**Background**

Car body shops mix colours from litre cans of solvent-based paint kept in a stirring rack. Pigment settles, so every can is stirred daily and then poured by hand over a scale. We need a stirring and pouring lid that replaces the can's own lid and stays on until the can is empty.

**Goals**

- Stir in the closed can, reaching at least three quarters of its cross-section.
- Pour one-handed in gloves, from single drops to a stream, at tilts up to 90°. The flow stops by itself on release.
- Opening effort at most 25 N. If dried paint jams the outlet, a 100 N push breaks nothing.
- Carry a full can, 15 N, by the lid alone.
- Last 25,000 pours.
- Mass at most 350 g.
- Works cost at most €4.50.

**Constraints**

- Can: 108 mm across, 132 mm tall, opening 85 mm, inside 104 mm across and 129 mm deep. Its inward rim is 4 to 6 mm deep, depending on the can maker.
- Rack: cans stand at 125 mm pitch on shelves 230 mm deep. The drive turns at 80 to 100 rpm on the can's axis, with up to 0.3 Nm in thick paint. It pushes two upright followers at 32 to 38 mm centres, with tops 70 to 85 mm above the can's rim. Anything between them stays below 68 mm.
- Paint contains esters, ketones and aromatics.
- The stirrer comes out for cleaning with simple hand tools.
- Volume: 200,000 a year.
- The maker is a plastics moulder that buys in its metal parts. A mould may have two side slides at most. Assembly is by hand, without glue or welding.

## Design

**What the can and the rack leave me**

The lid has three jobs that compete for one 108 mm circle: clamp, stir and pour. The rack's drive owns the can's axis, so the stirrer's shaft runs up the middle. At 125 mm pitch there is little room at the sides, but the shelf is 230 mm deep. So I put everything long in one line: spout in front, shaft in the middle, handle behind.

A bail over the top would have to arch above the 85 mm that the followers may reach, with finger room on top of that, right where the drive sits. I hang a pistol grip beside the can instead. Its front stands 33 mm from the can at the closest, enough for gloved fingers. From grip to spout the lid measures about 205 mm.

**Holding on to an unreliable rim**

The rim's depth varies by 2 mm, so the clamp needs spring travel. A band round the outside, 3 mm thick with a 12 mm over-centre catch at the side, makes 108 + 6 + 12 = 126 mm, which is over the pitch; at the front or back the catch sits under the spout or in the fingers' room. I go inside: two feet swing out under the inward rim, one lock at each side, 66 mm apart. A third lock would land under the handle or the spout, and costs another casting set.

Each foot is on a stem that hangs from a knob. A coil spring under the knob pushes the stem up. Two lugs in the bore bear on ramps on the stem, and hold the foot low until the knob has turned its toe under the rim. The turn is 110° and the rise 1.9 mm. The foot's toe slopes 12° to wedge under deep rims.

The spring is 18 mm long as fitted, from 30 mm free, and gives about 53 N at 4.4 N/mm. Some 40 N should reach the rim after the rise and friction. With the can tipped to 90° its weight pulls with 15 N × 66 mm = 1.0 Nm; two feet at 40 N resist with 80 N × 42 mm = 3.4 Nm.

Between flange and rim lies a 2 mm ring of soft polyethylene foam. 80 N over the 1,120 mm² between 85 and 93 mm is 71 kPa, and this foam gives a quarter of its thickness at 60 kPa. A stiffer liner foam would hardly follow an uneven rim at that pressure.

Stems and knobs are die-cast zinc. They carry load for months, where plastic would creep, and the die forms ramps, foot and keys without machining. Turned stainless stems would need milling for every ramp, which the cost aim rules out. Both are cored to thin walls for the mass.

**Stirring wider than the opening**

A round paddle that drops straight through the 85 mm opening reaches 42 mm at most, and 42²/52² is only 65% of the can's section. I need 75%. So the paddle has two blades on opposite sides at different heights, each reaching 48 mm. That covers 85%. Hub and one blade are 56 mm across, and the paddle is tilted in, low blade first.

The hub's end runs 2 to 2.5 mm above the floor, and the low blade's lower edge a little higher. The low blade stirs up pigment; the high one moves the upper paint.

The paddle is polypropylene, moulded over the knurled end of an 8 mm stainless shaft. The steel reaches 13.6 mm into the hub. Another 10 mm would add 10 mm × 50 mm² × 7.9 mg/mm³ = 4 g and take the lid over its mass limit. On 342 mm² of knurl at 4 mm radius, 0.3 Nm makes 0.22 MPa, which is little for polypropylene. The shaft is headed from wire, and only its two clip grooves are turned. It runs in a bearing 36.6 mm long moulded into the lid, so there is no bush to buy. Play is 0.3 mm at the bottom and 0.16 mm at the top. That lets the paddle's foot stray about 1 mm, and with the lid 0.5 mm off centre in the opening, 2.5 mm of the 4 mm to the wall remain.

An acetal fork slips on a 6.4 mm square at the top. Its prongs stand at 34.6 mm centres, and 0.3 Nm puts 0.3/0.0346 = 8.7 N on each. Its hub rests on the bearing's end. A clip holds the fork, and below the lid a washer on a second clip limits lift to 0.5 mm. With the upper clip off, the stirrer drops out.

**A cut-off that wipes itself**

A hinged flap leaves paint hanging on its underside, which drips after closing. A flat gate sliding across the spout shears the stream and wipes the lip. The mouth is pointed, so the tip opens first and gives drops.

The gate is pulled by a thumb lever in the handle's top. Its pivot is low, and the wire link catches it 26 mm higher; 30° of lever moves the gate 15.1 mm. The thumb sits 68 mm from the pivot. With the lever down, the return spring is 17.8 mm shorter than free and pushes with 3.6 N/mm × 17.8 mm = 64 N at 16.7 mm from the pivot, or 1.07 Nm. That is 16 N at the thumb, and friction adds a newton or two. A 40 mm lever would need 27 N for the spring alone.

A leaf spring presses the gate on the spout with about 7 N, and the shut gate covers at least 2 mm all round the mouth. Gate and lever are acetal, which slides well and bears the paint.

Air has to get in before paint gets out. A plug under the lever closes a 3 mm vent on the high side of the tipped can. It leaves its foam seat after about 2.3 mm of gate travel; the mouth opens after 4.7 mm.

The vent can't sit further back, as the lever's pivot pin stands 1.5 mm behind its cup. Alone it would stay dry only to about 85° with a litre inside, and to 90° once some 50 ml are poured. Over a surface of 129 × 82 mm, 50 ml are 4.7 mm. The vent's lower edge is 30.3 mm above the axis of a can laid flat, so a full can's paint stands at about 35 mm. A flat polyethylene duct, pressed into the pocket under the vent, therefore takes its air at 37.5 mm, by the ring's rear wall. Two cheeks beside its mouth meet the ring before the duct can turn away.

If the gate is stuck, 100 N on the thumb puts 100 × 59.4/26.7 = 220 N into the link. Its 2 mm spring wire sees roughly 620 MPa at the out-turned ends, and the gate's eyes 24 MPa. At full stroke the lever's cheeks land on two ledges, so the link doesn't take the push.

**One moulding for lid and handle**

Dome, flange, spout, bearing, lock bosses and grip are one moulding in 30% glass-filled nylon 6, which bears the solvents and stays stiff. A separate handle would add a mould, screws and a joint to seal. The two permitted slides core nine slots into each side of the grip, leaving a 1.7 mm web, and form the gasket's groove. The lever's channel opens upward, in line with the pull. Walls are mostly 1.8 mm.

Screws, clips and washer are standard, and one 2.9 × 9.5 mm tapping screw serves in all four places. Polyethylene cup seals close the shaft's and stems' bores.

**Putting it together**

Gasket, cup seals, vent duct and vent seat go in first, the duct with its cheeks to the rear. The stems come up from below, then springs, knobs and screws from above. The return spring stands on its peg, the lever goes over it and the pivot pin is pressed in. The link's ends are pinched into the gate's eyes, and the pair is laid on spout and lever. The leaf spring and the screw that keeps the link in its notches follow. Last come the stirrer from below, the fork and its clip.

**Check against the brief**

- Stirred section: met, 85%. Tilting the paddle in is to be tried on cans.
- One-handed pouring in gloves, drops, stream and cut-off: to be tested. I estimate 255 mm² of open mouth, and a vent that, with its duct, stays dry to 90° with a litre inside, by about 2.5 mm.
- Opening effort: met, about 18 N.
- 100 N on a jammed gate: to be tested; link and eyes are worked above.
- Carrying 15 N: met with a fresh gasket, 3.4 Nm against 1.0 Nm. Not shown once the foam has crept, as a 4 mm rim loses its clamp at 1.1 mm of gasket. Tightness is to be tested over the range of rims.
- 25,000 pours: to be tested, and my thinnest margin. The return spring bows as the lever turns, and its coils brush over the last 3 to 4°. I estimate 10,000 to a million strokes. The low end misses the goal, so the spring's seats must be re-angled until the coils run clear, before the life test.
- Mass: not shown. I calculate about 348 g, and 2 g of margin is less than walls and densities can vary. With 10 mm more shaft and no duct it would be 352 g; 352 − 4 + 0.3 for the duct = 348 g. The zinc locks and steel shaft are the price of parts that hardly creep or bend. A whole lid is still to be weighed; if it is over, the zinc knobs must get lighter.
- Cost: not costed, so €4.50 stays open until parts, moulds and hand assembly are priced at 200,000 a year. The single body moulding, cast locks, headed shaft and shared screw serve it.
- Pitch and shelf: met, 111 mm over the unlocked knobs and about 205 mm deep.
- Rack drive: met. Prongs are at 34.6 mm centres with tops about 78 mm above the rim, and the shaft's end stays at 65 mm or less.
- Cleaning: met; one clip frees the stirrer.
- Paint: to be tested. Aromatics swell polypropylene and polyethylene, so paddle, seals, duct and gasket need a soak.
- Two slides, no glue: met.

Some other weak spots are still open. The gasket takes a set and is a wearing part: at full rise the feet stand 5.1 mm below the flange, so on a 4 mm rim it must stay thicker than 1.1 mm. Its creep under 71 kPa has to be measured before release; if it goes thinner, the stems need more rise and the lid's ring less depth, as the risen feet clear it by only 0.1 mm. The nylon lugs carry about 13 MPa while unlocked and may creep; that has to be worked out, and the lugs broadened if the feet would end up too high for a deep rim. The seal lips are stretched by up to 4%. Paint that splashes into the vent's duct can dry there, so I must still find a way to clean or change the duct. And the stirrer's length suits only this can; a shorter one won't let the lid seat.

Next I have to:

1. Pour from a full can laid flat, to prove the vent's duct. This holds up release, as the body's mould depends on it.
2. Weigh a whole lid with the duct in it and twist a soaked paddle on its knurl. This holds up release too, as the mass is a fixed limit.
3. Re-angle the return spring's seats and measure the gasket's creep. Both hold up release, as they can change the moulds.

design.py (build123d, millimetres) builds the pieces and their assembly, and ends with product, the parts list, where each made piece names the folder of its shop programs. Its other words: bodies: what moves as one, the first standing still; joins: how the copies of a body hold; joints: a tree, each at 0 in the pose drawn; holds_by: the pair that keeps a setting, or hand, or load; flexible: thin and springy; stops: copies that meet at the end of a range; loops: pins that close a linkage; followers: pushed along until they touch; springs: their two ends; order: each copy with the way it comes from, and how far; show: about six seconds of the product at work; stands: false if it is held, hung or bolted down; mounted: what a wall, door or bench holds; carries: the load of its use; yearly: how many are made in a year; spec: the ratings, loads, sizes and flows of such a product; turn: leaves its place by turning. Part 1 of 2:

FILE: design.py
"""Stirring and pouring lid for a litre can of solvent paint. Lid heights count from the flange's underside; the spout points to +x."""
from math import acos, asin, atan2, cos, degrees, dist, radians, sin, sqrt, tan

from build123d import *


LID_Z = 128  # the flange over the paddle's lowest point
WALL, DRAFT = 1.8, 1

# Lid: flange, ring and gasket mate with a 1 litre lever-lid can 108 x 132 (bore 104, opening 85, chime 4 to 6 deep, 129 deep inside)
FLANGE_D, FLANGE_T, RING_D, RING_H = 108, 1.8, 84, 5
DOME_D, DOME_TOP, CROWN_R, SHOULDER_R, BLEND = 84.6, 16, 160, 12, 1
GASKET_D, GASKET_BORE, GASKET_T, GASKET_GROOVE = 93, 81.2, 2, 82.8  # stretched into a groove round the ring
PAD_X, PAD_HALF, PAD_TOP, PAD_SLOPE = (-65.3, -15), 21.3, 14.5, 3.5  # the pads beside the handle carry the pivot
PAD_POCKET = (-53.2, 16.4, 13.2, 4.8, 8.5)  # x, y, length, width, depth
BOSS_D, NECK_D, NECK_TOP = 13.6, 11.8, 37.6
BEARING_D, GLAND_Z = 8.3, -1.6  # the bore is moulded to size, and tapers to fit the shaft's two diameters
SEAL_W, SEAL_H, SEAL_WALL, SEAL_LIP, SEAL_GRIP, SEAL_FIT = 2.1, 2.6, 0.8, 0.6, 0.15, 0.1  # the cup seals of shaft and stems

# Spout
DECK_Z, SPOUT_BACK, SPOUT_HALF = 33.2, -3, 16.5
NOSE_FOOT = [(52, 17.1), (58, 9), (61.5, 0)]
NOSE_LIP = [(53.4, SPOUT_HALF), (66.5, 9.5), (75, 0)]
MOUTH_FOOT = [(51, 14.2), (57, 7.8), (60, 0)]
MOUTH_LIP = [(52.8, 14.5), (65, 8), (72, 0)]
THROAT_D, SHUT_OFF = 79.2, 3  # where the mouth meets the dome's room, and the draft there
POST_X, POST_D, POST_TOP = 15, 7, 35.6

# Air vent: in the channel's floor, the high side of a tipped can. A plug on the lever shuts it
VENT_Z, VENT_D, VENT_SEAT_D, VENT_SEAT_T, PLUG_D, PLUG_DEPTH = 7.6, 3, 9, 3, 4.2, 1.5
# The vent's duct: its mouth and the tips of its cheeks are counted from the vent's axis toward the ring's rear wall
DUCT_W, DUCT_H, DUCT_WALL, DUCT_SPIGOT, DUCT_BORE, DUCT_MOUTH, DUCT_CHEEK = 10, 3.8, 0.8, 8, 5, 5.7, 7

# Handle sections, from the butt to the spout: front (x, z), back (x, z), half width, front and back corner radius
HANDLE = [
    ((-92.8, -111.5), (-123.8, -111.5), 12.5, 4, 5), ((-92.9, -108.5), (-126, -108.5), 12.5, 4, 5), ((-93.6, -104), (-127.2, -104), 12.5, 4, 5),
    ((-95.6, -96), (-127.6, -96), 12.5, 4, 5), ((-97.2, -86), (-127.5, -86), 12.5, 4, 5),
    ((-97.7, -75), (-126.9, -75), 12.5, 4, 5), ((-97.5, -64), (-126, -64), 12.5, 4, 5.2),
    ((-97.1, -55), (-125.3, -55), 12.5, 4, 5.6), ((-96.2, -48), (-124.8, -48), 12.6, 4, 6),
    ((-93, -42.5), (-124.5, -42.5), 12.7, 4, 6.5), ((-88.8, -38.5), (-124.3, -38), 12.9, 4, 7),
    ((-87.4, -34), (-124.4, -33), 13.1, 4, 8), ((-89.9, -27.5), (-125.2, -27), 13.5, 4, 9.5),
    ((-90.8, -20), (-127.2, -19), 14, 4, 11), ((-89.7, -12.5), (-128, -7), 14.2, 4, 10.5),
    ((-85.9, -6.3), (-125, 10), 14.2, 4, 11), ((-80, -2.6), (-110, 27), 14.2, 4, 9),
    ((-72.5, -0.5), (-86, 36), 14.2, 4, 6), ((-63, 0.2), (-66, 37), 14.2, 4, 4),
    ((-50, 0.5), (-50, 37), 14.2, 4, 4), ((-36, 0.5), (-36, 37), 14.2, 4, 4),
    ((-24, 0.5), (-24, 37), 14.2, 4, 4), ((-15, 0.5), (-15, 37), 14.5, 4, 4),
    ((-8, 0.5), (-8, 37), 15.3, 4, 4), ((-2, 0.5), (-2, 37), 16.4, 4, 4)]
RIM = [(0, 26), (-37, 25), (-65, 22.2), (-84, 17.6), (-103.5, 6.4), (-119, -9), (-131, -24.5)]
CHANNEL = [(30, -125.6, 12.2), (-15, -124.9, 11.7), (-30, -122, 10.6)]  # z, rear end, half width
FLOOR_Z = 2.2
FLOOR = [(-63, FLOOR_Z), (-74, 1.8), (-82, -0.7), (-88, -5), (-92, -12), (-93.2, -20), (-93.6, -31)]
SLOT_TOP, SLOT_PITCH, SLOT_H, WEB = -34.8, 8.3, 5.3, 1.7
RIM_EDGE, SLOT_EDGE = 1, 0.5
SLOTS = [(-119.2, -90.8), (-120.8, -96.9), (-121.7, -99.7), (-122.2, -100.2), (-122.8, -100.5),
         (-123.3, -100.6), (-123.7, -100.1), (-123.7, -99.2), (-123, -97.8)]
RIB, RIB_HALF = [(-116, -47), (-116, -77), (-106.5, -106)], 8.5
BUTT_POCKET = (-108.4, 24.4, 18.5, 5.6)  # middle, length, width, depth

# Lever, link and gate
PIVOT, PIN_D, PIN_CHAMFER, PIN_BORE = (-41.6, 7.1), 4, 0.4, 3.96
PIN_TIP, PIN_L, PIN_KNURL = -17.5, 38, 7  # the knurl is at the outer end, clear of the lever
LEVER_TURN, LEVER_HALF, THUMB_HALF, CHEEK = 30, 10.2, 11.1, 2.3
PIVOT_HALF = 11.7
TAIL_X, THUMB_FRONT, THUMB_LIP, THUMB_T, THUMB_EDGE = -115.5, -56.5, 38.6, 3, 1.5
LEVER_TOP = [(-117, 36.6), (-107, 39.6), (-95, 41.2), (-78, 41.8), (THUMB_FRONT, 42)]
LEVER_NECK = [(-55.6, 38), (-48, 36.6), (-40, 36.3), (-25.6, 36.6)]
LEVER_TOE = [(-25.2, 28.6), (-20, 25.6), (-20.5, 22)]
LEVER_UNDER = [(-117, 34), (-108, 35.1), (-98, 36.2), (-86, 36.7), (-76.5, 35.5), (-66.5, 32.6), (-56, 27.9), (-47.5, 23.3)]
LEVER_ROOF = [(-61, 39.3), (-58.4, 35.5), (-47, 34.2), (-37, 34.2)]
SPINE_Z, SPINE_T = 36.3, 2  # the rib under the thumb pad
LEDGE_X, LEDGE_T, LEDGE_Y = -68, 2.4, 7.2  # the two ledges that stop the lever
KEEPER_D, KEEPER_L, KEEPER_PILOT = 6.4, 12, 2.4  # the boss of the screw whose head shuts the link into its notches
DISH, DISH_R, DISH_TILT = (-101, 0, 39.8), 45, -8
NOTCH, EYE = (-29.2, 33.4), (-8, 32.6)  # the link's pivots in lever and gate
WIRE_D, LINK_HALF, LINK_BEND = 2, 13.5, 3
CHOCK, CHOCK_H = 3, 3.6  # the gate's blocks between the link's legs
GATE_BACK, GATE_HALF, GATE_TOP, GATE_SLOPE = -12.5, 19.1, 37.2, 1.3
SKIRT_Z, BEAD, BEAD_H = 28.4, 0.5, 1.4
GATE_NOSE, NOSE_RAKE = [(60.3, GATE_HALF), (70, 10.4), (78, 0)], 2.6
TRACK_Z, TRACK_L, LINK_ROOM, LINK_ROOM_X, STOP_RIM, PLAY, OVERRUN = 35, 57, 1.7, 7, 2.2, 0.25, 1
LEAF_T, LEAF_W, LEAF_BEND, LEAF_HOLE, LEAF_CORNER = 0.5, 8, 2, 3.2, 1.5
LEAF_KNEES, LEAF_ANGLES = (9, 11), (14, -32, 45)
LEAF_PRELOAD = 16  # degrees of overbend, about 7 N on the gate
SPRING_FOOT, SPRING_HEAD = (-58, 4), (-51.5, 33)
RETURN_SPRING = dict(wire=1.3, outer=10.5, active_coils=10, free_length=39)  # 10 to 20 N at the thumb

# Locks
LOCK_Y, TOWER_D, TOWER_TOP = 33, 17.8, 29
LOCK_TURN, LOCK_RISE, RAMP_Z, RAMP_START, RAMP_TURN, LUG_SPAN = 110, 1.9, 16.5, 30, 60, 34
STEM_D, CORE_D, STEM_TOP, STEM_DRAFT, SEAT_Z = 10.3, 6.2, 42.5, 0.6, 20
LAND_D, LAND_TOP, GUIDE_Z = 10.6, 0, -RING_H  # the seal's land on the stem is wider than the ramps
FOOT_R, FOOT_SPAN, FOOT_HUB, FOOT_AIM = (19.5, 17.5, 16.7), 80, 12, 150  # heel, middle, toe: locked, they clear the can's wall by 1.7
FOOT_TOP, FOOT_T, FOOT_EDGE = -7, 5, 0.6
FOOT_LEAD, FOOT_SLOPE = 3, 12  # the toe slopes, to wedge under a deep chime
KNOB_D, KNOB_Z, COLLAR_H = 24.4, 25, 3
WING, WING_TIP, WING_AIM = 17.5, 10, 267
KNOB_CROWN = [(28, 1), (33, 0.97), (37.5, 0.885), (41.5, 0.73), (44.5, 0.53), (46.4, 0.32)]  # z, scale
SOCKET_Z, SCREW_Z, SHELL = 38, 43.9, 1.2
LOCK_SPRING = dict(wire=1.5, outer=13.4, active_coils=6, free_length=30)  # 40 N on the chime after friction
SCREW_D, SCREW_L, PILOT_D, ZINC_PILOT = 2.9, 9.5, 2.6, 2.7  # ISO 7049 tapping screw

# Stirrer: the paddle runs 2 to 3 over the can's floor and 4 from its wall
SHAFT_D, SHAFT_TOP, SHAFT_CHAMFER, SQUARE, STIR_AIM = 8, 63, 0.5, 6.4, -38
SHAFT_END, SQUARE_Z = -90, 46
WASHER_T, END_FLOAT = 1.6, 0.5
CLIP, FORK_CLIP, CLIP_PLAY = (7, 14, 0.9), (5, 11, 0.7), 0.05  # DIN 6799 clips 7 and 5: groove, outside, thickness
FORK_HUB, BAR_Z, BAR_T = 13.6, 50.8, 6.4
PRONG_PITCH, PRONG_D, PRONG_TIP, PRONG_TOP = 34.6, 6.6, 5.3, 76.4
FORK_SEAT, FORK_SEAT_Z, LEAD_L = 7.5, 9, 1  # the shaft's upper part clears the seal's lip, and a cone leads it on
HUB_D, HUB_L, HUB_WEB, BLADE_R, BLADE_SWEEP, ROOT_BLEND = 16.6, 51.6, 2.5, 48, 59, 2.5
# The blades' twist: at each y, a blade's upright thickness, and its height at the axis and at x = 60
BLADE_Y, BLADE_T = (-60, -42, -22, -6, 8, 22, 40, 60), (1.6, 1.6, 1.7, 2, 2.4, 2.6, 2.7, 2.7)
BLADE_STOUT = (2.1, 0.45)  # thick at the root, thin at the rim
HIGH_BLADE = [(30.5, 31, 35.5, 40, 51.5, 67, 90.5, 119), (43, 45.5, 52, 59, 67.5, 79.5, 96, 114.5)]
LOW_BLADE = [(-5, -5, -2.5, 0.5, 11.5, 31, 56, 78), (9, 15, 18.5, 23, 25.5, 33, 49, 70)]
BLADE_BACK = [(43, 17), (35, 28.5), (29.5, 37.5), (21.5, 38.5), (15.8, 28.5), (15.4, 17), (12.5, 7), (6, 4)]

CLIP_Z, FORK_CLIP_Z = GLAND_Z - END_FLOAT - WASHER_T - CLIP[2], BAR_Z + BAR_T - FORK_CLIP[2] - 0.2
KEEPER_X = NOTCH[0] - (WIRE_D + SCREW_D) / 2 - 0.15
KEEPER_FLOOR, KEEPER_Z = NOTCH[1] - WIRE_D / 2 - 0.3, NOTCH[1] + WIRE_D / 2 + 0.1
RECESS = (LOCK_TURN + LUG_SPAN) / 2  # half the angle of the stem's recess
LINK_L = dist(NOTCH, EYE)
LINK_TILT = degrees(atan2(NOTCH[1] - EYE[1], EYE[0] - NOTCH[0]))
SPRING_L = dist(SPRING_FOOT, SPRING_HEAD)
SPRING_AXIS = Vector(SPRING_HEAD[0] - SPRING_FOOT[0], 0, SPRING_HEAD[1] - SPRING_FOOT[1]).normalized()
NOTCH_OPEN, *UNDER_OPEN = (Vector(PIVOT) + (Vector(point) - Vector(PIVOT)).rotate(Axis.Z, LEVER_TURN) for point in (NOTCH, *LEVER_UNDER))
STROKE = EYE[0] - NOTCH_OPEN.X - sqrt(LINK_L**2 - (NOTCH_OPEN.Y - EYE[1]) ** 2)
LINK_SWING = LEVER_TURN + degrees(asin((NOTCH_OPEN.Y - EYE[1]) / LINK_L)) - LINK_TILT
LOCKS = [Rot(Z=turn) * Pos(0, -LOCK_Y) for turn in (0, 180)]
LOCK_NAMES = [(1, "near lock", -LOCK_Y), (2, "far lock", LOCK_Y)]
UP = (Align.CENTER, Align.CENTER, Align.MIN)


def level(z):
    return Plane.XY.offset(z)


def polar(r, angle):
    return r * cos(radians(angle)), r * sin(radians(angle))


def cone(d, z0, z1, draft=DRAFT):
    """A round of diameter d at z0 that narrows toward z1."""
    way = 1 if z1 > z0 else -1
    plane = Plane((0, 0, z0), x_dir=(1, 0, 0), z_dir=(0, 0, way))
    if not draft:
        return Solid.make_cylinder(d / 2, abs(z1 - z0), plane)
    return Solid.make_cone(d / 2, d / 2 - abs(z1 - z0) * tan(radians(draft)), abs(z1 - z0), plane)


def prow(back, nose, z):
    """A plan with straight sides from x = back, and a pointed nose of two arcs."""
    other = [(x, -y) for x, y in nose]
    with BuildSketch(level(z)) as plan:
        with BuildLine():
            Polyline(nose[0], (back, nose[0][1]), (back, other[0][1]), other[0])
            ThreePointArc(other)
            ThreePointArc(nose)
        make_face()
    return plan.sketch.face()


def sector(r, half_angle):
    with BuildSketch() as plan:
        with BuildLine():
            arc = CenterArc((0, 0), r, -half_angle, 2 * half_angle)
            Polyline(arc @ 1, (0, 0), arc @ 0)
        make_face()
    return plan.sketch


def ramp(z, start):
    """What lies under a lock's helical ramp, which rises from height z at the angle start."""
    with BuildSketch(level(z)) as plan:
        add(sector(STEM_D + 1, RECESS).rotate(Axis.Z, start + RECESS))
        Circle(CORE_D / 4, mode=Mode.SUBTRACT)
    return Solid.extrude_linear_with_rotation(plan.sketch.face(), (0, 0, z), (0, 0, LOCK_RISE), RAMP_TURN)


def teardrop(d, tip_d, length):
    """Two circles, one at the origin and one along x, and their tangents."""
    angle = degrees(acos((d - tip_d) / 2 / length))
    (x0, y0), (x1, y1) = polar(d / 2, angle), polar(tip_d / 2, angle)
    with BuildSketch() as plan:
        with BuildLine():
            ThreePointArc((x0, y0), (-d / 2, 0), (x0, -y0))
            Line((x0, -y0), (length + x1, -y1))
            ThreePointArc((length + x1, -y1), (length + tip_d / 2, 0), (length + x1, y1))
            Line((length + x1, y1), (x0, y0))
        make_face()
    return plan.sketch


def handle_section(front, back, half, r_front, r_back):
    """Crowned front and back for the side slides, and a little narrower toward the back."""
    a, b = Vector(front[0], 0, front[1]), Vector(back[0], 0, back[1])
    length, crown = (b - a).length, 0.9
    rear = half - length * tan(radians(0.7))
    with BuildSketch(Plane(a, x_dir=b - a, z_dir=(b - a).cross(Vector(0, 1, 0)))) as section:
        with BuildLine():
            ThreePointArc((crown, half), (0, 0), (crown, -half))
            Line((crown, -half), (length - crown, -rear))
            ThreePointArc((length - crown, -rear), (length, 0), (length - crown, rear))
            Line((length - crown, rear), (crown, half))
        make_face()
        fillet(section.vertices().group_by(Axis.X)[0], r_front)
        fillet(section.vertices().group_by(Axis.X)[-1], r_back)
    return section.sketch.face()


def under_rim(reach):
    """All that lies under the curved rim of the handle."""
    with BuildPart() as part:
        with BuildSketch(Plane.XZ):
            with BuildLine():
                Spline(RIM)
                Polyline(RIM[-1], (-150, RIM[-1][1]), (-150, -130), (RIM[0][0], -130), RIM[0])
            make_face()
        extrude(amount=reach, both=True)
    return part.part


def handle():
    with BuildPart() as slots:
        with BuildSketch(Plane.XZ.offset(WEB / 2)):
            for i, (back, front) in enumerate(SLOTS):
                with Locations(((back + front) / 2, SLOT_TOP - i * SLOT_PITCH)):
                    SlotOverall(front - back, SLOT_H)
        extrude(amount=14, taper=-0.7)
        with BuildSketch(Plane.XZ):
            Polygon(*[(x - WEB / 2, z) for x, z in RIB], *[(x + WEB / 2, z) for x, z in RIB[::-1]], align=None)
        extrude(amount=RIB_HALF, dir=(0, -1, 0), taper=DRAFT, mode=Mode.SUBTRACT)
        mirror(about=Plane.XZ)
    with BuildPart() as part:
        loft([handle_section(*row) for row in HANDLE])
        fillet(part.faces().sort_by(Axis.Z)[0].edges(), 2.5)
        add(under_rim(20), mode=Mode.INTERSECT)
        fillet([e for e in part.edges(Select.NEW) if e.center().X < SPOUT_BACK], RIM_EDGE)
        add(slots.part, mode=Mode.SUBTRACT)
        fillet(part.edges(Select.NEW), SLOT_EDGE)
        x, length, width, depth = BUTT_POCKET
        with BuildSketch(level(HANDLE[0][0][1])):
            with Locations((x, 0)):
                RectangleRounded(length, width, 2)
        extrude(amount=depth, taper=2 * DRAFT, mode=Mode.SUBTRACT)
    return part.part


def channel():
    """The room in the handle for the lever, open upward."""
    with BuildPart() as part:
        for z, back, half in CHANNEL:
            with BuildSketch(level(z)):
                with BuildLine():
                    ThreePointArc((back + half, half), (back, 0), (back + half, -half))
                    front = SPOUT_BACK - 0.3 + (z - CHANNEL[0][0]) * tan(radians(DRAFT))
                    Polyline((back + half, -half), (front, -half), (front, half), (back + half, half))
                make_face()
        loft(ruled=True)
        with BuildSketch(Plane.XZ):
            with BuildLine():
                Spline(FLOOR, tangents=[(-1, 0), (-0.05, -1)], tangent_scalars=(1, 1))
                Polyline(FLOOR[-1], (0, FLOOR[-1][1]), (0, FLOOR_Z), FLOOR[0])
            make_face()
        extrude(amount=20, both=True, mode=Mode.SUBTRACT)
    return part.part


def dome(diameter, foot, inset=0):
    """A crown with a round shoulder that stands on z = foot; inset gives its inner face."""
    top, r = DOME_TOP - inset, diameter / 2
    brow = (r - (top - foot) * tan(radians(DRAFT)), top - r * r / (2 * CROWN_R))
    with BuildPart() as part:
        with BuildSketch(Plane.XZ) as profile:
            with BuildLine():
                TangentArc((0, top), brow, tangent=(1, 0))
                Polyline(brow, (r, foot), (0, foot), (0, top))
            make_face()
            fillet(profile.vertices().sort_by(Axis.X)[-2], SHOULDER_R - inset)
        revolve(axis=Axis.Z)
    return part.part


def room():
    """The paint side of the lid: under the dome and the pads, and up the spout to its mouth."""
    with BuildPart() as under_pads:
        with BuildSketch():
            Rectangle(DOME_D, 2 * (PAD_HALF - WALL), align=(Align.MAX, Align.CENTER))
        extrude(amount=PAD_TOP, taper=3 * DRAFT)
        add(cone(THROAT_D - 0.4, FLANGE_T, PAD_TOP - 2 * WALL, SHUT_OFF), mode=Mode.INTERSECT)
    with BuildPart() as part:
        with BuildSketch(level(FLANGE_T)):
            with Locations((SPOUT_BACK + WALL, 0)):
                Rectangle(50, 2 * (SPOUT_HALF - WALL) + 1, align=(Align.MIN, Align.CENTER))
        extrude(amount=DECK_Z - WALL - FLANGE_T, taper=DRAFT)
        add(cone(THROAT_D + 0.2, FLANGE_T, DECK_Z, SHUT_OFF), mode=Mode.INTERSECT)
        add(under_pads.part)
        add(dome(THROAT_D + 0.4, -RING_H, WALL))
        with BuildSketch(level(20)):
            with Locations((SPOUT_BACK + WALL + 0.6, 0)):
                Rectangle(60, 2 * (CHANNEL[0][2] + WALL), align=(Align.MAX, Align.CENTER))
        extrude(amount=-20, taper=DRAFT, mode=Mode.SUBTRACT)
        add(cone(SHAFT_D + 2 * (SEAL_W + WALL + 0.2), DECK_Z, GLAND_Z), mode=Mode.SUBTRACT)
        add(cone(POST_D - 1, DECK_Z, POST_TOP - SCREW_L - 2).moved(Pos(POST_X, 0)), mode=Mode.SUBTRACT)
        with BuildSketch(level(20)):  # the stems' guides, tied to the ring
            with Locations(*LOCKS):
                Circle(LAND_D / 2 + SEAL_W + WALL)
                Rectangle(TOWER_D - 2, STEM_D, align=(Align.CENTER, Align.MAX))
        extrude(amount=GUIDE_Z - 20, taper=DRAFT, mode=Mode.SUBTRACT)
    return part.part


def mouth():
    """The pouring mouth, which widens upward to the pointed lip."""
    with BuildPart() as part:
        loft([prow(POST_X, MOUTH_FOOT, FLOOR_Z), prow(POST_X, MOUTH_LIP, DECK_Z)])
        add(cone(THROAT_D - 0.2, FLANGE_T, DECK_Z + 1, SHUT_OFF), mode=Mode.SUBTRACT)
    return part.part

def make_body():
    with BuildPart() as pad:
        with BuildSketch():
            with BuildLine():
                rear = ThreePointArc((PAD_X[0] + 1, PAD_HALF), (PAD_X[0], 0), (PAD_X[0] + 1, -PAD_HALF))
                Polyline(rear @ 1, (PAD_X[1], -PAD_HALF), (PAD_X[1], PAD_HALF), rear @ 0)
            make_face()
        extrude(amount=20, taper=3 * DRAFT)
        split(bisect_by=Plane((PAD_X[1], 0, PAD_TOP), z_dir=(-tan(radians(PAD_SLOPE)), 0, 1)), keep=Keep.BOTTOM)
        fillet(pad.faces().sort_by(Axis.Z)[-1].edges().sort_by(Axis.X)[0], 7)
        fillet([e for e in pad.edges() if abs(e.center().Y) > 1 and e.center().Z > 1 and e.center().X < PAD_X[1] - 2], 2.5)
    with BuildPart() as lugs:  # half of each sole lies on the stem's flats, half on its ramp; the stem's ribs stop on the flanks
        with BuildSketch(level(RAMP_Z)):
            add(sector(STEM_D / 2 + 1, LUG_SPAN / 2))
            Circle(CORE_D / 2 + 0.2, mode=Mode.SUBTRACT)
        extrude(amount=SEAT_Z - RAMP_Z)
        add(ramp(RAMP_Z, 0), mode=Mode.SUBTRACT)
        add(lugs.part.rotate(Axis.Z, 180))
    with BuildPart() as ledges:  # the pressed lever's cheeks land on these
        with BuildSketch(level(FLOOR_Z - 1)):
            with Locations((LEDGE_X, LEDGE_Y)):
                Rectangle(LEDGE_T, CHANNEL[0][2] + 0.5 - LEDGE_Y, align=(Align.CENTER, Align.MIN))
        extrude(amount=20, taper=DRAFT / 2)
        with BuildSketch(Plane.XZ):
            with BuildLine():
                Spline(UNDER_OPEN)
                Polyline(UNDER_OPEN[-1], (UNDER_OPEN[-1].X, 30), (UNDER_OPEN[0].X, 30), UNDER_OPEN[0])
            make_face()
        extrude(amount=20, both=True, mode=Mode.SUBTRACT)
        mirror(about=Plane.XZ)
    with BuildPart() as part:
        add(dome(DOME_D, 0))
        with Locations(*LOCKS):
            add(cone(TOWER_D, FLANGE_T, TOWER_TOP, 0.8))
        fillet(part.edges(Select.NEW), BLEND)
        loft([prow(SPOUT_BACK - 0.6, NOSE_FOOT, 0), prow(SPOUT_BACK, NOSE_LIP, DECK_Z)])
        fillet([e for e in part.edges(Select.NEW) if e.center().Z > 1 and abs(e.center().Y) > SPOUT_HALF], 1.5 * BLEND)
        Cylinder(FLANGE_D / 2, FLANGE_T, align=UP)
        add([cone(GASKET_GROOVE, 0, -GASKET_T, 0), cone(RING_D, -GASKET_T, -RING_H, 2 * DRAFT)])
        add(pad.part)
        add(handle())
        add(channel(), mode=Mode.SUBTRACT)
        add(ledges.part)
        add(cone(BOSS_D, FLANGE_T, DECK_Z - 0.5))
        add(cone(NECK_D, DECK_Z - 0.5, NECK_TOP))
        add(cone(POST_D, DECK_Z, POST_TOP).moved(Pos(POST_X, 0)))
        add([room(), mouth()], mode=Mode.SUBTRACT)
        # the shaft's bearing and its seal's gland, screw pilot
        add([cone(BEARING_D, GLAND_Z + SEAL_H, NECK_TOP, DRAFT / 2), gland(SHAFT_D, GLAND_Z)], mode=Mode.SUBTRACT)
        add(cone(PILOT_D, POST_TOP, POST_TOP - SCREW_L - 0.2, 0.8).moved(Pos(POST_X, 0)), mode=Mode.SUBTRACT)
        with Locations((KEEPER_X, 0)):  # the air vent, in a cup for its soft seat
            floor = VENT_Z - VENT_SEAT_T
            add(cone(VENT_SEAT_D + 2 * WALL, FLOOR_Z - 1, VENT_Z))
            add([cone(VENT_SEAT_D - 0.4, floor, VENT_Z, 0), cone(DUCT_SPIGOT, 0, floor - WALL, 0), cone(PLUG_D, 0, floor)], mode=Mode.SUBTRACT)
        # stem bores, seal glands, spring seats and cam lugs
        with Locations(*LOCKS):
            add([cone(LAND_D + 0.35, GUIDE_Z, SEAT_Z), gland(LAND_D, GUIDE_Z)], mode=Mode.SUBTRACT)
            add(cone(LOCK_SPRING["outer"] + 0.8, TOWER_TOP, SEAT_Z), mode=Mode.SUBTRACT)
            add(lugs.part.rotate(Axis.Z, FOOT_AIM + 90 + LOCK_TURN / 2))
        # pivot bore from the far side, coring under the pads, spring seat
        with Locations(Plane.ZX * Pos(PIVOT[1], PIVOT[0], PIN_TIP)):
            Cylinder(PIN_BORE / 2, 2 * PAD_HALF, align=UP, mode=Mode.SUBTRACT)
        x, y, length, width, depth = PAD_POCKET
        with BuildSketch():
            with Locations((x, y), (x, -y)):
                RectangleRounded(length, width, 1.5)
        extrude(amount=depth, taper=DRAFT, mode=Mode.SUBTRACT)
        add(spring_seat(SPRING_FOOT, 1, FLOOR_Z - 1))
    return part.part


def gland(d, z):
    """The seat of the cup seal round a diameter d, open downward at z."""
    return cone(d + 2 * SEAL_W, z, z + SEAL_H, 0)


def cup_seal(d):
    """A cup whose lip points down, to the paint, and is drawn into the diameter d that it grips; its heel has a lead for the gland."""
    r, rim = d / 2, d / 2 + SEAL_W + SEAL_FIT
    with BuildPart() as part:
        with BuildSketch(Plane.XZ):
            Polygon((r + 0.15, SEAL_H), (r + 0.1, SEAL_H - SEAL_WALL), (r - SEAL_GRIP, 0.5), (r, 0.2), (r - SEAL_GRIP + SEAL_LIP, 0.2),
                    (r + 0.1 + SEAL_LIP, SEAL_H - 1), (rim - SEAL_WALL - 0.1, SEAL_H - 1), (rim - SEAL_WALL, 0),
                    (rim, 0), (rim, SEAL_H - SEAL_WALL), (rim - 3 * SEAL_FIT, SEAL_H), align=None)
        revolve(axis=Axis.Z)
    return part.part


def make_shaft_seal():
    return cup_seal(SHAFT_D)


def make_stem_seal():
    return cup_seal(LAND_D)


def spring_seat(at, way, root):
    """A slanted pad that rises from z = root, with a peg for the return spring."""
    seat = Plane((at[0], 0, at[1]), z_dir=SPRING_AXIS * way)
    bore = RETURN_SPRING["outer"] - 2 * RETURN_SPRING["wire"]
    with BuildPart() as part:
        add(cone(RETURN_SPRING["outer"] + 1.5, root, at[1] + 2 * way, 2 * DRAFT).moved(Pos(at[0], 0)))
        split(bisect_by=seat, keep=Keep.BOTTOM)
        with Locations(seat):
            Cone(bore / 2 - 0.15, bore / 2 - 1.05, 3, align=UP)
        add(cone(4, at[1] + 5 * way, root + way, 2 * DRAFT).moved(Pos(at[0] + 0.4 * way, 0)), mode=Mode.SUBTRACT)
    return part.part


def make_gasket():
    return tube(GASKET_D, GASKET_BORE, GASKET_T)


def make_vent_seat():
    return tube(VENT_SEAT_D, VENT_D, VENT_SEAT_T)


def make_vent_duct():
    """A flat elbow under the vent, open to the rear; its cheeks meet the ring before it can turn away."""
    spigot = DUCT_SPIGOT + 2 * SEAL_FIT
    with BuildPart() as part:
        with BuildSketch():
            Circle(DUCT_W / 2)
            Rectangle(DUCT_CHEEK, DUCT_W, align=(Align.MAX, Align.CENTER))
        extrude(amount=-DUCT_H)
        add([cone(spigot, 0, WALL, 0), cone(spigot, WALL, WALL + 0.8, 20)])
        add(cone(DUCT_BORE, WALL + 1, -DUCT_H / 2, 0), mode=Mode.SUBTRACT)
        with BuildSketch(level(-DUCT_WALL)):
            Circle(DUCT_W / 2 - DUCT_WALL)
            Rectangle(DUCT_W, DUCT_W - 2 * DUCT_WALL, align=(Align.MAX, Align.CENTER))
        extrude(amount=2 * DUCT_WALL - DUCT_H, mode=Mode.SUBTRACT)
        with BuildSketch():  # the mouth, between the cheeks
            with Locations((-DUCT_MOUTH, 0)):
                Rectangle(DUCT_W, DUCT_W - 2 * DUCT_WALL, align=(Align.MAX, Align.CENTER))
        extrude(amount=-DUCT_H, mode=Mode.SUBTRACT)
    return part.part


def slab(width, z0, z1, draft):
    """A long slab along x that narrows upward."""
    with BuildPart() as part:
        with BuildSketch(level(z0)):
            Rectangle(400, width)
        extrude(amount=z1 - z0, taper=draft)
    return part.part


def between_cheeks():
    return slab(2 * (LEVER_HALF - CHEEK) + 0.8, -20, 60, 0.6)


def between_skirts():
    return slab(2 * (SPOUT_HALF + PLAY) + 0.3, SKIRT_Z, DECK_Z, 1.5 * DRAFT)


def keeper():
    """A web between the cheeks with the boss of the link's screw; under the boss hangs the plug of the air vent."""
    floor, bottom, ball = KEEPER_FLOOR, KEEPER_Z - KEEPER_L, VENT_Z - PLUG_DEPTH + PLUG_D / 2
    with BuildPart() as part:
        with BuildSketch(level(floor)):
            Rectangle(WALL, 2 * LEVER_HALF - CHEEK)
        extrude(amount=bottom + 1 - floor, taper=DRAFT)
        add([cone(KEEPER_D, floor, bottom), cone(KEEPER_D, floor, KEEPER_Z), cone(PLUG_D, ball, bottom, -DRAFT / 2)])
        with Locations((0, 0, ball)):
            Sphere(PLUG_D / 2, arc_size2=0, align=(Align.CENTER, Align.CENTER, Align.MAX))
        with BuildSketch(level(floor)):  # the screw's head bears on a horseshoe, and reaches over the link's bar
            with Locations((-SCREW_D / 2 - 0.1, 0)):
                SlotOverall(KEEPER_D, SCREW_D + 0.2, align=(Align.MIN, Align.CENTER))
            with Locations((SCREW_D / 2 - 0.1, 0)):
                Rectangle(KEEPER_D, KEEPER_D + 1, align=(Align.MIN, Align.CENTER))
        extrude(amount=3, mode=Mode.SUBTRACT)
        add(cone(KEEPER_PILOT, floor, KEEPER_Z - SCREW_L - 0.6, DRAFT / 2), mode=Mode.SUBTRACT)
    return part.part.moved(Pos(KEEPER_X, 0))


def make_lever():
    eye = [Vector(PIVOT) + Vector(polar(4.3, angle)) for angle in (-50, -110, -170)]
    with BuildPart() as hollow:
        with BuildSketch(Plane.XZ):
            with BuildLine():
                roof = Spline([(x, z - THUMB_T) for x, z in LEVER_TOP[1:-1]] + LEVER_ROOF[:1])
                Polyline(*LEVER_ROOF, (LEVER_ROOF[-1][0], 45), (0, 45), (0, 0), (LEVER_TOP[1][0] - 1, 0), roof @ 0)
            make_face()
        extrude(amount=20, both=True)
        add(between_cheeks(), mode=Mode.INTERSECT)
        with BuildSketch(level(SPINE_Z)):
            Rectangle(2 * TAIL_X, SPINE_T)
            Rectangle(2 * THUMB_FRONT, SPINE_T, mode=Mode.SUBTRACT)
        extrude(amount=6, taper=-DRAFT, mode=Mode.SUBTRACT)
    with BuildPart() as part:
        with BuildSketch(Plane.XZ):
            with BuildLine():
                Spline(LEVER_TOP)
                Polyline(LEVER_TOP[-1], (THUMB_FRONT + 0.7, LEVER_TOP[-1][1] - 1.4), LEVER_NECK[0])
                Spline(LEVER_NECK)
                Polyline(LEVER_NECK[-1], *LEVER_TOE, eye[0])
                ThreePointArc(eye)
                Polyline(eye[-1], Vector(LEVER_UNDER[-1]) + (2, -2.3), LEVER_UNDER[-1])
                Spline(LEVER_UNDER)
                Line(LEVER_UNDER[0], LEVER_TOP[0])
            make_face()
        extrude(amount=20, both=True)
        with BuildSketch():
            with Locations((TAIL_X, 0)):
                SlotOverall(150, 2 * THUMB_HALF, align=(Align.MIN, Align.CENTER))
        extrude(amount=45, mode=Mode.INTERSECT)
        pad = part.faces().sort_by(Axis.Z)[-1]
        fillet([e for e in pad.edges() if e.center().X < THUMB_FRONT - 1], THUMB_EDGE)
        with BuildSketch():  # the cheeks step in under the thumb pad
            Polygon((-70, THUMB_HALF + 0.1), (THUMB_FRONT, LEVER_HALF), (-10, LEVER_HALF), (-10, 15), (-70, 15), align=None)
            mirror(about=Plane.XZ)
        extrude(amount=THUMB_LIP, mode=Mode.SUBTRACT)
        with Locations(Pos(DISH) * Rot(Y=DISH_TILT) * Pos(Z=DISH_R)):
            Sphere(DISH_R, rotation=(90, 0, 0), mode=Mode.SUBTRACT)
        with BuildSketch(Plane.XZ):
            with Locations(PIVOT):
                Circle(4)
        extrude(amount=PIVOT_HALF, both=True)
        add(hollow.part, mode=Mode.SUBTRACT)
        add(spring_seat(SPRING_HEAD, -1, LEVER_ROOF[1][1] + 0.3))
        with BuildSketch(Plane.XZ):  # pivot bore, and the notches that carry the link
            with Locations(PIVOT):
                Circle(PIN_D / 2 + 0.1)
            with Locations(NOTCH):
                Circle(WIRE_D / 2 + 0.1)
                Rectangle(WIRE_D + 0.2, 5, align=(Align.CENTER, Align.MIN))
        extrude(amount=20, both=True, mode=Mode.SUBTRACT)
        add(keeper())
    return part.part


def make_link():
    """Its bar lies along y at the origin, its legs along x."""
    with BuildPart() as part:
        with BuildLine() as path:
            FilletPolyline((LINK_L, -GATE_HALF), (LINK_L, -LINK_HALF), (0, -LINK_HALF), (0, LINK_HALF),
                           (LINK_L, LINK_HALF), (LINK_L, GATE_HALF), radius=LINK_BEND)
        with BuildSketch(Plane((LINK_L, -GATE_HALF, 0), z_dir=(0, 1, 0))):
            Circle(WIRE_D / 2)
        sweep(path=path.wire())
    return part.part


def link_room():
    """The gate's plate is thinner at the rear, over the link; a rim round the slot meets the boss in line with the link."""
    with BuildPart() as part:
        with BuildSketch(level(DECK_Z)):
            with Locations((LINK_ROOM_X, 0)):
                Rectangle(50, 2 * SPOUT_HALF + 0.5, align=(Align.MAX, Align.CENTER))
            with Locations((-NECK_D / 2 - STOP_RIM, 0)):
                SlotOverall(40, NECK_D + 2 * (PLAY + STOP_RIM), align=(Align.MIN, Align.CENTER), mode=Mode.SUBTRACT)
        extrude(amount=LINK_ROOM, taper=DRAFT)
    return part.part


def make_gate():
    crest = [(x - NOSE_RAKE, y - 0.3 * y / GATE_HALF) for x, y in GATE_NOSE]
    with BuildPart() as part:
        loft([prow(GATE_BACK, GATE_NOSE, SKIRT_Z), prow(GATE_BACK + 0.3, crest, GATE_TOP + 1)])
        split(bisect_by=Plane((GATE_BACK, 0, GATE_TOP), z_dir=(tan(radians(GATE_SLOPE)), 0, 1)), keep=Keep.BOTTOM)
        fillet(part.faces().sort_by(Axis.Z)[-1].edges().sort_by(Axis.X)[1:], 1.6)
        with BuildSketch(level(SKIRT_Z)):  # bead along the skirts
            with Locations((GATE_BACK + 5, 0)):
                Rectangle(GATE_NOSE[0][0] - GATE_BACK - 4.6, 2 * (GATE_HALF + BEAD), align=(Align.MIN, Align.CENTER))
        extrude(amount=BEAD_H, taper=2 * DRAFT)
        add(between_skirts(), mode=Mode.SUBTRACT)
        add(link_room(), mode=Mode.SUBTRACT)
        with BuildSketch(level(DECK_Z + LINK_ROOM)):  # chocks keep the link's ends in the eyes, unless it is swung straight down
            with Locations((GATE_BACK + 0.3, LINK_HALF - WIRE_D / 2 - 0.15)):
                Rectangle(CHOCK, CHOCK, align=(Align.MIN, Align.MAX))
            mirror(about=Plane.XZ)
        extrude(amount=-CHOCK_H, taper=DRAFT)
        with BuildSketch(level(DECK_Z)):  # the slot runs on boss and post; its rear end stops the shut gate
            with Locations((-NECK_D / 2, 0)):
                SlotOverall(NECK_D + STROKE + OVERRUN, NECK_D + 2 * PLAY, align=(Align.MIN, Align.CENTER))
            SlotOverall(POST_X + POST_D / 2 + STROKE + OVERRUN, POST_D + 2 * PLAY, align=(Align.MIN, Align.CENTER))
        extrude(amount=5, taper=-DRAFT, mode=Mode.SUBTRACT)
        with BuildSketch(level(TRACK_Z)):  # level track for the leaf spring
            with Locations((POST_X - 5, 0)):
                RectangleRounded(TRACK_L, LEAF_W + 1, 2, align=(Align.MIN, Align.CENTER))
        extrude(amount=3, taper=-5 * DRAFT, mode=Mode.SUBTRACT)
        with BuildSketch(Plane.XZ.offset(GATE_HALF), Plane.XZ.offset(-GATE_HALF)):  # the link's eyes and the cut corners of the skirts
            with Locations(EYE):
                Circle(WIRE_D / 2 + 0.1)
            with Locations((GATE_BACK, SKIRT_Z)):
                Polygon((-1, -1), (5, -1), (4, 0), (0, 3.4), (-1, 4.4), align=None)
        extrude(amount=GATE_HALF - SPOUT_HALF, both=True, mode=Mode.SUBTRACT)
    return part.part


def leaf_path():
    """Corners of the leaf spring's middle line, from its screw hole; the last bend rests on the gate's track."""
    up, down, tip = (sum(LEAF_ANGLES[:i + 1]) for i in range(3))
    knee = Vector(LEAF_KNEES[0], LEAF_T / 2)
    hump = knee + Vector(polar(LEAF_KNEES[1], up))
    radius = LEAF_BEND + LEAF_T / 2
    sag = radius * (cos(radians((tip + down) / 2)) / cos(radians(LEAF_ANGLES[2] / 2)) - 1)
    heel = hump + Vector(polar((TRACK_Z - POST_TOP + LEAF_T / 2 - sag - hump.Y) / sin(radians(down)), down))
    return [Vector(-LEAF_W / 2, LEAF_T / 2), knee, hump, heel, heel + Vector(polar(4, tip))]


def make_leaf_spring():
    with BuildPart() as part:
        with BuildSketch(Plane.XZ):
            with BuildLine():
                FilletPolyline(leaf_path(), radius=LEAF_BEND + LEAF_T / 2)
            trace(line_width=LEAF_T)
        extrude(amount=LEAF_W / 2, both=True)
        fillet(part.edges().filter_by(lambda edge: abs(edge.length - LEAF_T) < 0.01).filter_by(GeomType.LINE), LEAF_CORNER)
        Hole(LEAF_HOLE / 2)
    return part.part


def recess(play=0):
    """One of the two opposite recesses in a lock stem, open upward; the ribs that they leave guide the stem and key the knob."""
    with BuildPart() as part:
        with BuildSketch(level(RAMP_Z - LOCK_RISE)):
            with Locations((play, 0)):
                add(sector(STEM_D, RECESS))
            Circle(CORE_D / 2 + play, mode=Mode.SUBTRACT)
        extrude(amount=STEM_TOP + 1 - RAMP_Z + LOCK_RISE, taper=-STEM_DRAFT)
    return part.part


def make_lock_stem():
    """Its foot points along x, and swings toward y."""
    with BuildPart() as cam:  # high flat, ramp, low flat
        add(recess())
        add(ramp(RAMP_Z - LOCK_RISE, LOCK_TURN / 2 - RAMP_START - RAMP_TURN), mode=Mode.SUBTRACT)
    heel, middle, toe = (polar(r, side * FOOT_SPAN / 2) for r, side in zip(FOOT_R, (-1, 0, 1)))
    with BuildPart() as part:
        with BuildSketch(level(FOOT_TOP - WALL)) as foot:
            with BuildLine():
                ThreePointArc(heel, middle, toe)
                Polyline(toe, polar(FOOT_HUB / 2, 100), polar(FOOT_HUB / 2, -100), heel)
            make_face()
            Circle(FOOT_HUB / 2)
            fillet(foot.vertices().filter_by(lambda corner: corner.X > FOOT_HUB / 2), 2)
        extrude(amount=WALL, taper=2 * DRAFT)
        extrude(foot.sketch, WALL - FOOT_T, taper=2 * DRAFT)
        chamfer(part.edges().group_by(Axis.Z)[-1], FOOT_EDGE)
        split(bisect_by=Plane((0, FOOT_LEAD, FOOT_TOP), z_dir=(0, tan(radians(FOOT_SLOPE)), 1)), keep=Keep.BOTTOM)
        # the seal's land, its lead, and the stem
        add([cone(LAND_D + 0.1, FOOT_TOP - WALL, LAND_TOP, STEM_DRAFT), cone(LAND_D - 0.1, LAND_TOP, LAND_TOP + LEAD_L, 15),
             cone(STEM_D, FOOT_TOP, STEM_TOP, STEM_DRAFT)])
        with PolarLocations(0, 2, start_angle=90):
            add(cam.part, mode=Mode.SUBTRACT)
        # coring from below and the screw's pilot
        add(cone(8, FOOT_TOP - FOOT_T, RAMP_Z - LOCK_RISE - 1.6, 1.5), mode=Mode.SUBTRACT)
        with BuildSketch(level(FOOT_TOP - FOOT_T)) as pocket:
            add(foot.sketch_local)
            offset(amount=-1.4)
            split(bisect_by=Plane.YZ.offset(LAND_D / 2))
            fillet(pocket.vertices().group_by(Axis.X)[0], 0.8)
        extrude(amount=FOOT_T / 2, taper=4 * DRAFT, mode=Mode.SUBTRACT)
        fillet(part.edges(Select.LAST).group_by(Axis.Z)[-1], 0.5)
        add(cone(ZINC_PILOT, STEM_TOP, SCREW_Z - SCREW_L - 0.8, 0.8), mode=Mode.SUBTRACT)
    return part.part

def make_lock_knob():
    """Its wing points along x."""
    with BuildPart() as socket:
        add(cone(STEM_D + 0.2 - 2 * (SOCKET_Z - FOOT_TOP) * tan(radians(STEM_DRAFT)), SOCKET_Z, STEM_TOP, STEM_DRAFT))
        with PolarLocations(0, 2, start_angle=FOOT_AIM + 90 - WING_AIM):
            add(recess(0.12), mode=Mode.SUBTRACT)
    with BuildPart() as hollow:  # over the boss and spring, and under the wing
        for z, size in KNOB_CROWN[:4]:
            with BuildSketch(level(z)):
                wall = 2 * SHELL / size
                add(teardrop(KNOB_D * size - wall, WING_TIP * size - wall, WING * size))
        loft()
        add(cone(KNOB_D - 0.2, KNOB_Z + COLLAR_H, SCREW_Z, -DRAFT) - cone(KNOB_D - 2 * SHELL - 0.2, KNOB_Z + COLLAR_H, SCREW_Z, 2 * DRAFT), mode=Mode.SUBTRACT)
        with BuildSketch(level(SOCKET_Z)):
            with Locations((LOCK_SPRING["outer"] / 2, 0)):
                Rectangle(KNOB_D, KNOB_D, align=(Align.MAX, Align.CENTER))
        extrude(amount=5, taper=-5 * DRAFT, mode=Mode.SUBTRACT)
        add(cone(KNOB_D - 2 * SHELL + 0.3, KNOB_Z, KNOB_Z + COLLAR_H, 2 * DRAFT))
    with BuildPart() as part:
        for z, size in KNOB_CROWN:
            with BuildSketch(level(z)):
                add(teardrop(KNOB_D * size, WING_TIP * size, WING * size))
        loft()
        add(cone(KNOB_D - 0.2, KNOB_Z + COLLAR_H, KNOB_Z, 2 * DRAFT))
        add(hollow.part, mode=Mode.SUBTRACT)
        add(socket.part, mode=Mode.SUBTRACT)
        add(cone(6.2, KNOB_CROWN[-1][0], SCREW_Z, 4 * DRAFT), mode=Mode.SUBTRACT)  # the screw's seat
        add(cone(SCREW_D + 0.6, SCREW_Z, STEM_TOP, 3 * DRAFT), mode=Mode.SUBTRACT)
    return part.part

def shaft_blank():
    with BuildPart() as part:
        with Locations((0, 0, SHAFT_END)):
            Cylinder(FORK_SEAT / 2, SHAFT_TOP - SHAFT_END, align=UP)
            Cylinder(SHAFT_D / 2, FORK_SEAT_Z - LEAD_L - SHAFT_END, align=UP)
        with Locations((0, 0, FORK_SEAT_Z - LEAD_L)):  # lead for the seal
            Cone(SHAFT_D / 2, FORK_SEAT / 2, LEAD_L, align=UP)
        ends = part.edges().filter_by(GeomType.CIRCLE).sort_by(Axis.Z)
        chamfer([ends[0], ends[-1]], SHAFT_CHAMFER)
        with BuildSketch(level(SQUARE_Z)):
            Circle(SHAFT_D)
            Rectangle(SQUARE, SQUARE, mode=Mode.SUBTRACT)
        extrude(amount=SHAFT_TOP - SQUARE_Z, mode=Mode.SUBTRACT)
    return part.part


def make_shaft():
    with BuildPart() as part:
        add(shaft_blank())
        for z, (groove, _, thickness) in ((CLIP_Z, CLIP), (FORK_CLIP_Z, FORK_CLIP)):
            with Locations((0, 0, z - CLIP_PLAY / 2)):
                add(tube(2 * SHAFT_D, groove, thickness + CLIP_PLAY), mode=Mode.SUBTRACT)
    return part.part


def make_fork():
    top = BAR_Z + BAR_T
    with BuildPart() as bore:  # round below; a funnel turns the fork onto the square, on which it slips
        for z, across in ((NECK_TOP, SQUARE + 3), (SQUARE_Z - 1.3, SQUARE + 2.6), (SQUARE_Z + 1.1, SQUARE + 0.2), (top, SQUARE + 0.05)):
            with BuildSketch(level(z)):
                Rectangle(across, across, rotation=45)
        loft(ruled=True)
        add(cone(SHAFT_D, NECK_TOP, top, 0.6), mode=Mode.INTERSECT)
    with BuildPart() as part:
        with BuildSketch(level(BAR_Z)) as bar:
            add(teardrop(FORK_HUB + 0.8, PRONG_D + 0.5, PRONG_PITCH / 2))
            split(bisect_by=Plane.YZ)
            mirror(about=Plane.YZ)
        extrude(amount=BAR_T, taper=DRAFT)
        add(cone(FORK_HUB, BAR_Z, NECK_TOP))
        for side in (-1, 1):  # prongs, flared into the bar on the inner side
            for z, flare, d in ((top, 1.1, PRONG_D), (top + 1.2, 0.4, PRONG_D - 0.1), (top + 3.5, 0, PRONG_D - 0.2), (PRONG_TOP, 0, PRONG_TIP)):
                with BuildSketch(level(z)):
                    with Locations((side * (PRONG_PITCH / 2 - flare), 0)):
                        Ellipse(d / 2 + flare, d / 2)
            loft(ruled=True)
        fillet(part.edges().group_by(Axis.Z)[-1], PRONG_TIP / 2 - 0.5)
        # coring from below
        with BuildSketch(level(BAR_Z)) as pockets:
            add(bar.sketch_local)
            offset(amount=-1.6)
            Circle(FORK_HUB / 2 + 0.1, mode=Mode.SUBTRACT)
            Rectangle(PRONG_PITCH - PRONG_D, FORK_HUB, mode=Mode.INTERSECT)
            fillet(pockets.vertices(), 0.8)
        extrude(amount=BAR_T - 2, taper=2 * DRAFT, mode=Mode.SUBTRACT)
        with PolarLocations(PRONG_PITCH / 2, 2):
            add(cone(3.4, BAR_Z, top + 11, 1.5), mode=Mode.SUBTRACT)
        add(bore.part, mode=Mode.SUBTRACT)
        with BuildSketch(level(FORK_CLIP_Z)):  # the clip lies sunk in the bar and slides in from the far side
            with Locations((0, FORK_HUB / 2)):
                SlotCenterToCenter(FORK_HUB, FORK_CLIP[1] + 0.5, rotation=90)
        extrude(amount=top - FORK_CLIP_Z, mode=Mode.SUBTRACT)
    return part.part


def blade_sheet(heights, down_to=None):
    """The twisted sheet that a blade is cut from; with down_to, all from its middle down to that height."""
    with BuildPart() as part:
        for x, line, stout in zip((0, 60), heights, BLADE_STOUT):
            upper, middle, lower = ([(y, z + side * stout * t / 2) for y, z, t in zip(BLADE_Y, line, BLADE_T)] for side in (1, 0, -1))
            if down_to:
                upper, lower = middle, [(y, down_to) for y in BLADE_Y]
            with BuildSketch(Plane.YZ.offset(x)):
                with BuildLine():
                    Spline(upper)
                    Line(upper[-1], lower[-1])
                    Spline(lower)
                    Line(lower[0], upper[0])
                make_face()
        loft(ruled=True)
    return part.part


def paddle_half(heights, root_z):
    """One blade, blended into the half of the hub that tapers away from its root."""
    with BuildPart() as part:
        with BuildSketch(level(-10)) as plan:
            with BuildLine():
                rim = CenterArc((0, 0), BLADE_R, -BLADE_SWEEP, BLADE_SWEEP)
                Spline(rim @ 1, *BLADE_BACK, tangents=[(0, 1), (-1, -0.2)], tangent_scalars=(1, 1))
                Polyline(BLADE_BACK[-1], (4, -3.5), rim @ 0)
            make_face()
            fillet(plan.vertices().sort_by(Axis.Y)[0], 3)
        extrude(amount=120)
        add(blade_sheet(heights), mode=Mode.INTERSECT)
        Cylinder(HUB_D / 2 - 0.3, 3 * HUB_L, rotation=(0, 0, 180))
        fillet(part.edges(Select.NEW), ROOT_BLEND)
        Cylinder(HUB_D / 2 - 0.25, 3 * HUB_L, rotation=(0, 0, 180), mode=Mode.SUBTRACT)
        add(cone(HUB_D - 1, HUB_L, HUB_L + 2 * ROOT_BLEND, -45), mode=Mode.SUBTRACT)  # the blend runs out at the hub's top
        add([cone(HUB_D, root_z, HUB_L), cone(HUB_D, root_z, 0)])
        split(bisect_by=Plane.YZ)
        split(bisect_by=Plane.XY)
    return part.part


def make_paddle():
    with BuildPart() as part:
        add(paddle_half(HIGH_BLADE, HUB_L - 6))
        add(paddle_half(LOW_BLADE, 6).rotate(Axis.Z, 180))
        add(make_shaft().moved(Pos(Z=LID_Z)), mode=Mode.SUBTRACT)
        add(cone(SHAFT_D + 2, 0, LID_Z + SHAFT_END - HUB_WEB), mode=Mode.SUBTRACT)  # cored from below
    return part.part


def tube(outer, bore, length):
    with BuildPart() as part:
        with BuildSketch():
            Circle(outer / 2)
            Circle(bore / 2, mode=Mode.SUBTRACT)
        extrude(amount=length)
    return part.part


def make_return_spring():
    return tube(RETURN_SPRING["outer"], RETURN_SPRING["outer"] - 2 * RETURN_SPRING["wire"], SPRING_L)


def make_lock_spring():
    return tube(LOCK_SPRING["outer"], LOCK_SPRING["outer"] - 2 * LOCK_SPRING["wire"], SOCKET_Z - SEAT_Z)


def make_screw():
    with BuildPart() as part:
        Cylinder(2.75, 2.4, align=UP)
        fillet(part.edges().sort_by(Axis.Z)[-1], 1)
        with Locations((0, 0, 2.3 - SCREW_L)):
            Cylinder(SCREW_D / 2, SCREW_L - 2.3, align=UP)
            Cone(0.3, SCREW_D / 2, 2.3, align=(Align.CENTER, Align.CENTER, Align.MAX))
        with Locations((0, 0, 2.4)):
            Box(3, 0.7, 2.4, mode=Mode.SUBTRACT)
            Box(0.7, 3, 2.4, mode=Mode.SUBTRACT)
    return part.part


def make_pivot_pin():
    with BuildPart() as part:
        Cylinder(PIN_D / 2, PIN_L, align=UP)
        chamfer(part.edges().filter_by(GeomType.CIRCLE), PIN_CHAMFER)
    return part.part


def make_clip(groove, outside, thickness):
    """Its gap points along x."""
    with BuildPart() as part:
        add(tube(outside, groove, thickness))
        with BuildSketch():
            Polygon((0, 0), (outside, 0), (outside, 0.6 * groove), (groove / 2, 0.42 * groove), (0, 0.42 * groove), align=None)
            mirror(about=Plane.XZ)
        extrude(amount=thickness, mode=Mode.SUBTRACT)
    return part.part


def at(x, y, z):
    return [x, y, LID_Z + z]


if __name__ == "__main__":
    lid = Pos(Z=LID_Z)
    stirrer = lid * Rot(Z=STIR_AIM)
    stem, stem_seal, knob, lock_spring, screw = make_lock_stem(), make_stem_seal(), make_lock_knob(), make_lock_spring(), make_screw()
    assembly = Compound(children=[
        lid * make_body(),  # Body-1
        lid * Pos(Z=-GASKET_T) * make_gasket(),  # Gasket-1
        lid * Pos(KEEPER_X, 0, VENT_Z - VENT_SEAT_T) * make_vent_seat(),  # Vent seat-1
        lid * Pos(KEEPER_X, 0) * make_vent_duct(),  # Vent duct-1
        *[lid * lock * Pos(Z=GUIDE_Z) * stem_seal for lock in LOCKS],  # Stem seal
        *[lid * lock * Rot(Z=FOOT_AIM) * stem for lock in LOCKS],  # Lock stem
        *[lid * lock * Pos(Z=SEAT_Z) * lock_spring for lock in LOCKS],  # Lock spring
        *[lid * lock * Rot(Z=WING_AIM) * knob for lock in LOCKS],  # Lock knob
        *[lid * lock * Pos(Z=SCREW_Z) * screw for lock in LOCKS],  # Screw
        lid * make_lever(),  # Lever-1
        lid * Pos(PIVOT[0], PIN_TIP, PIVOT[1]) * Rot(X=-90) * make_pivot_pin(),  # Pivot pin-1
        lid * Plane((SPRING_FOOT[0], 0, SPRING_FOOT[1]), z_dir=SPRING_AXIS).location * make_return_spring(),  # Return spring-1
        lid * Pos(NOTCH[0], 0, NOTCH[1]) * Rot(Y=LINK_TILT) * make_link(),  # Link-1
        lid * make_gate(),  # Gate-1
        lid * Pos(POST_X, 0, POST_TOP) * make_leaf_spring(),  # Leaf spring-1
        lid * Pos(POST_X, 0, POST_TOP + LEAF_T) * screw,  # Screw-3
        lid * Pos(KEEPER_X, 0, KEEPER_Z) * screw,  # Screw-4
        stirrer * Rot(Z=45) * make_shaft(),  # Shaft-1
        Rot(Z=STIR_AIM) * make_paddle(),  # Paddle-1
        stirrer * make_fork(),  # Fork-1
        stirrer * Pos(Z=FORK_CLIP_Z) * Rot(Z=-90) * make_clip(*FORK_CLIP),  # Fork clip-1
        stirrer * Pos(Z=CLIP_Z) * make_clip(*CLIP),  # Clip-1
        lid * Pos(Z=CLIP_Z + CLIP[2]) * tube(16, 8.4, WASHER_T),  # Washer-1
        lid * Pos(Z=GLAND_Z) * make_shaft_seal(),  # Shaft seal-1
    ])

product = {
    "name": "Stirring and pouring lid for a litre paint can",
    "yearly": 200000,
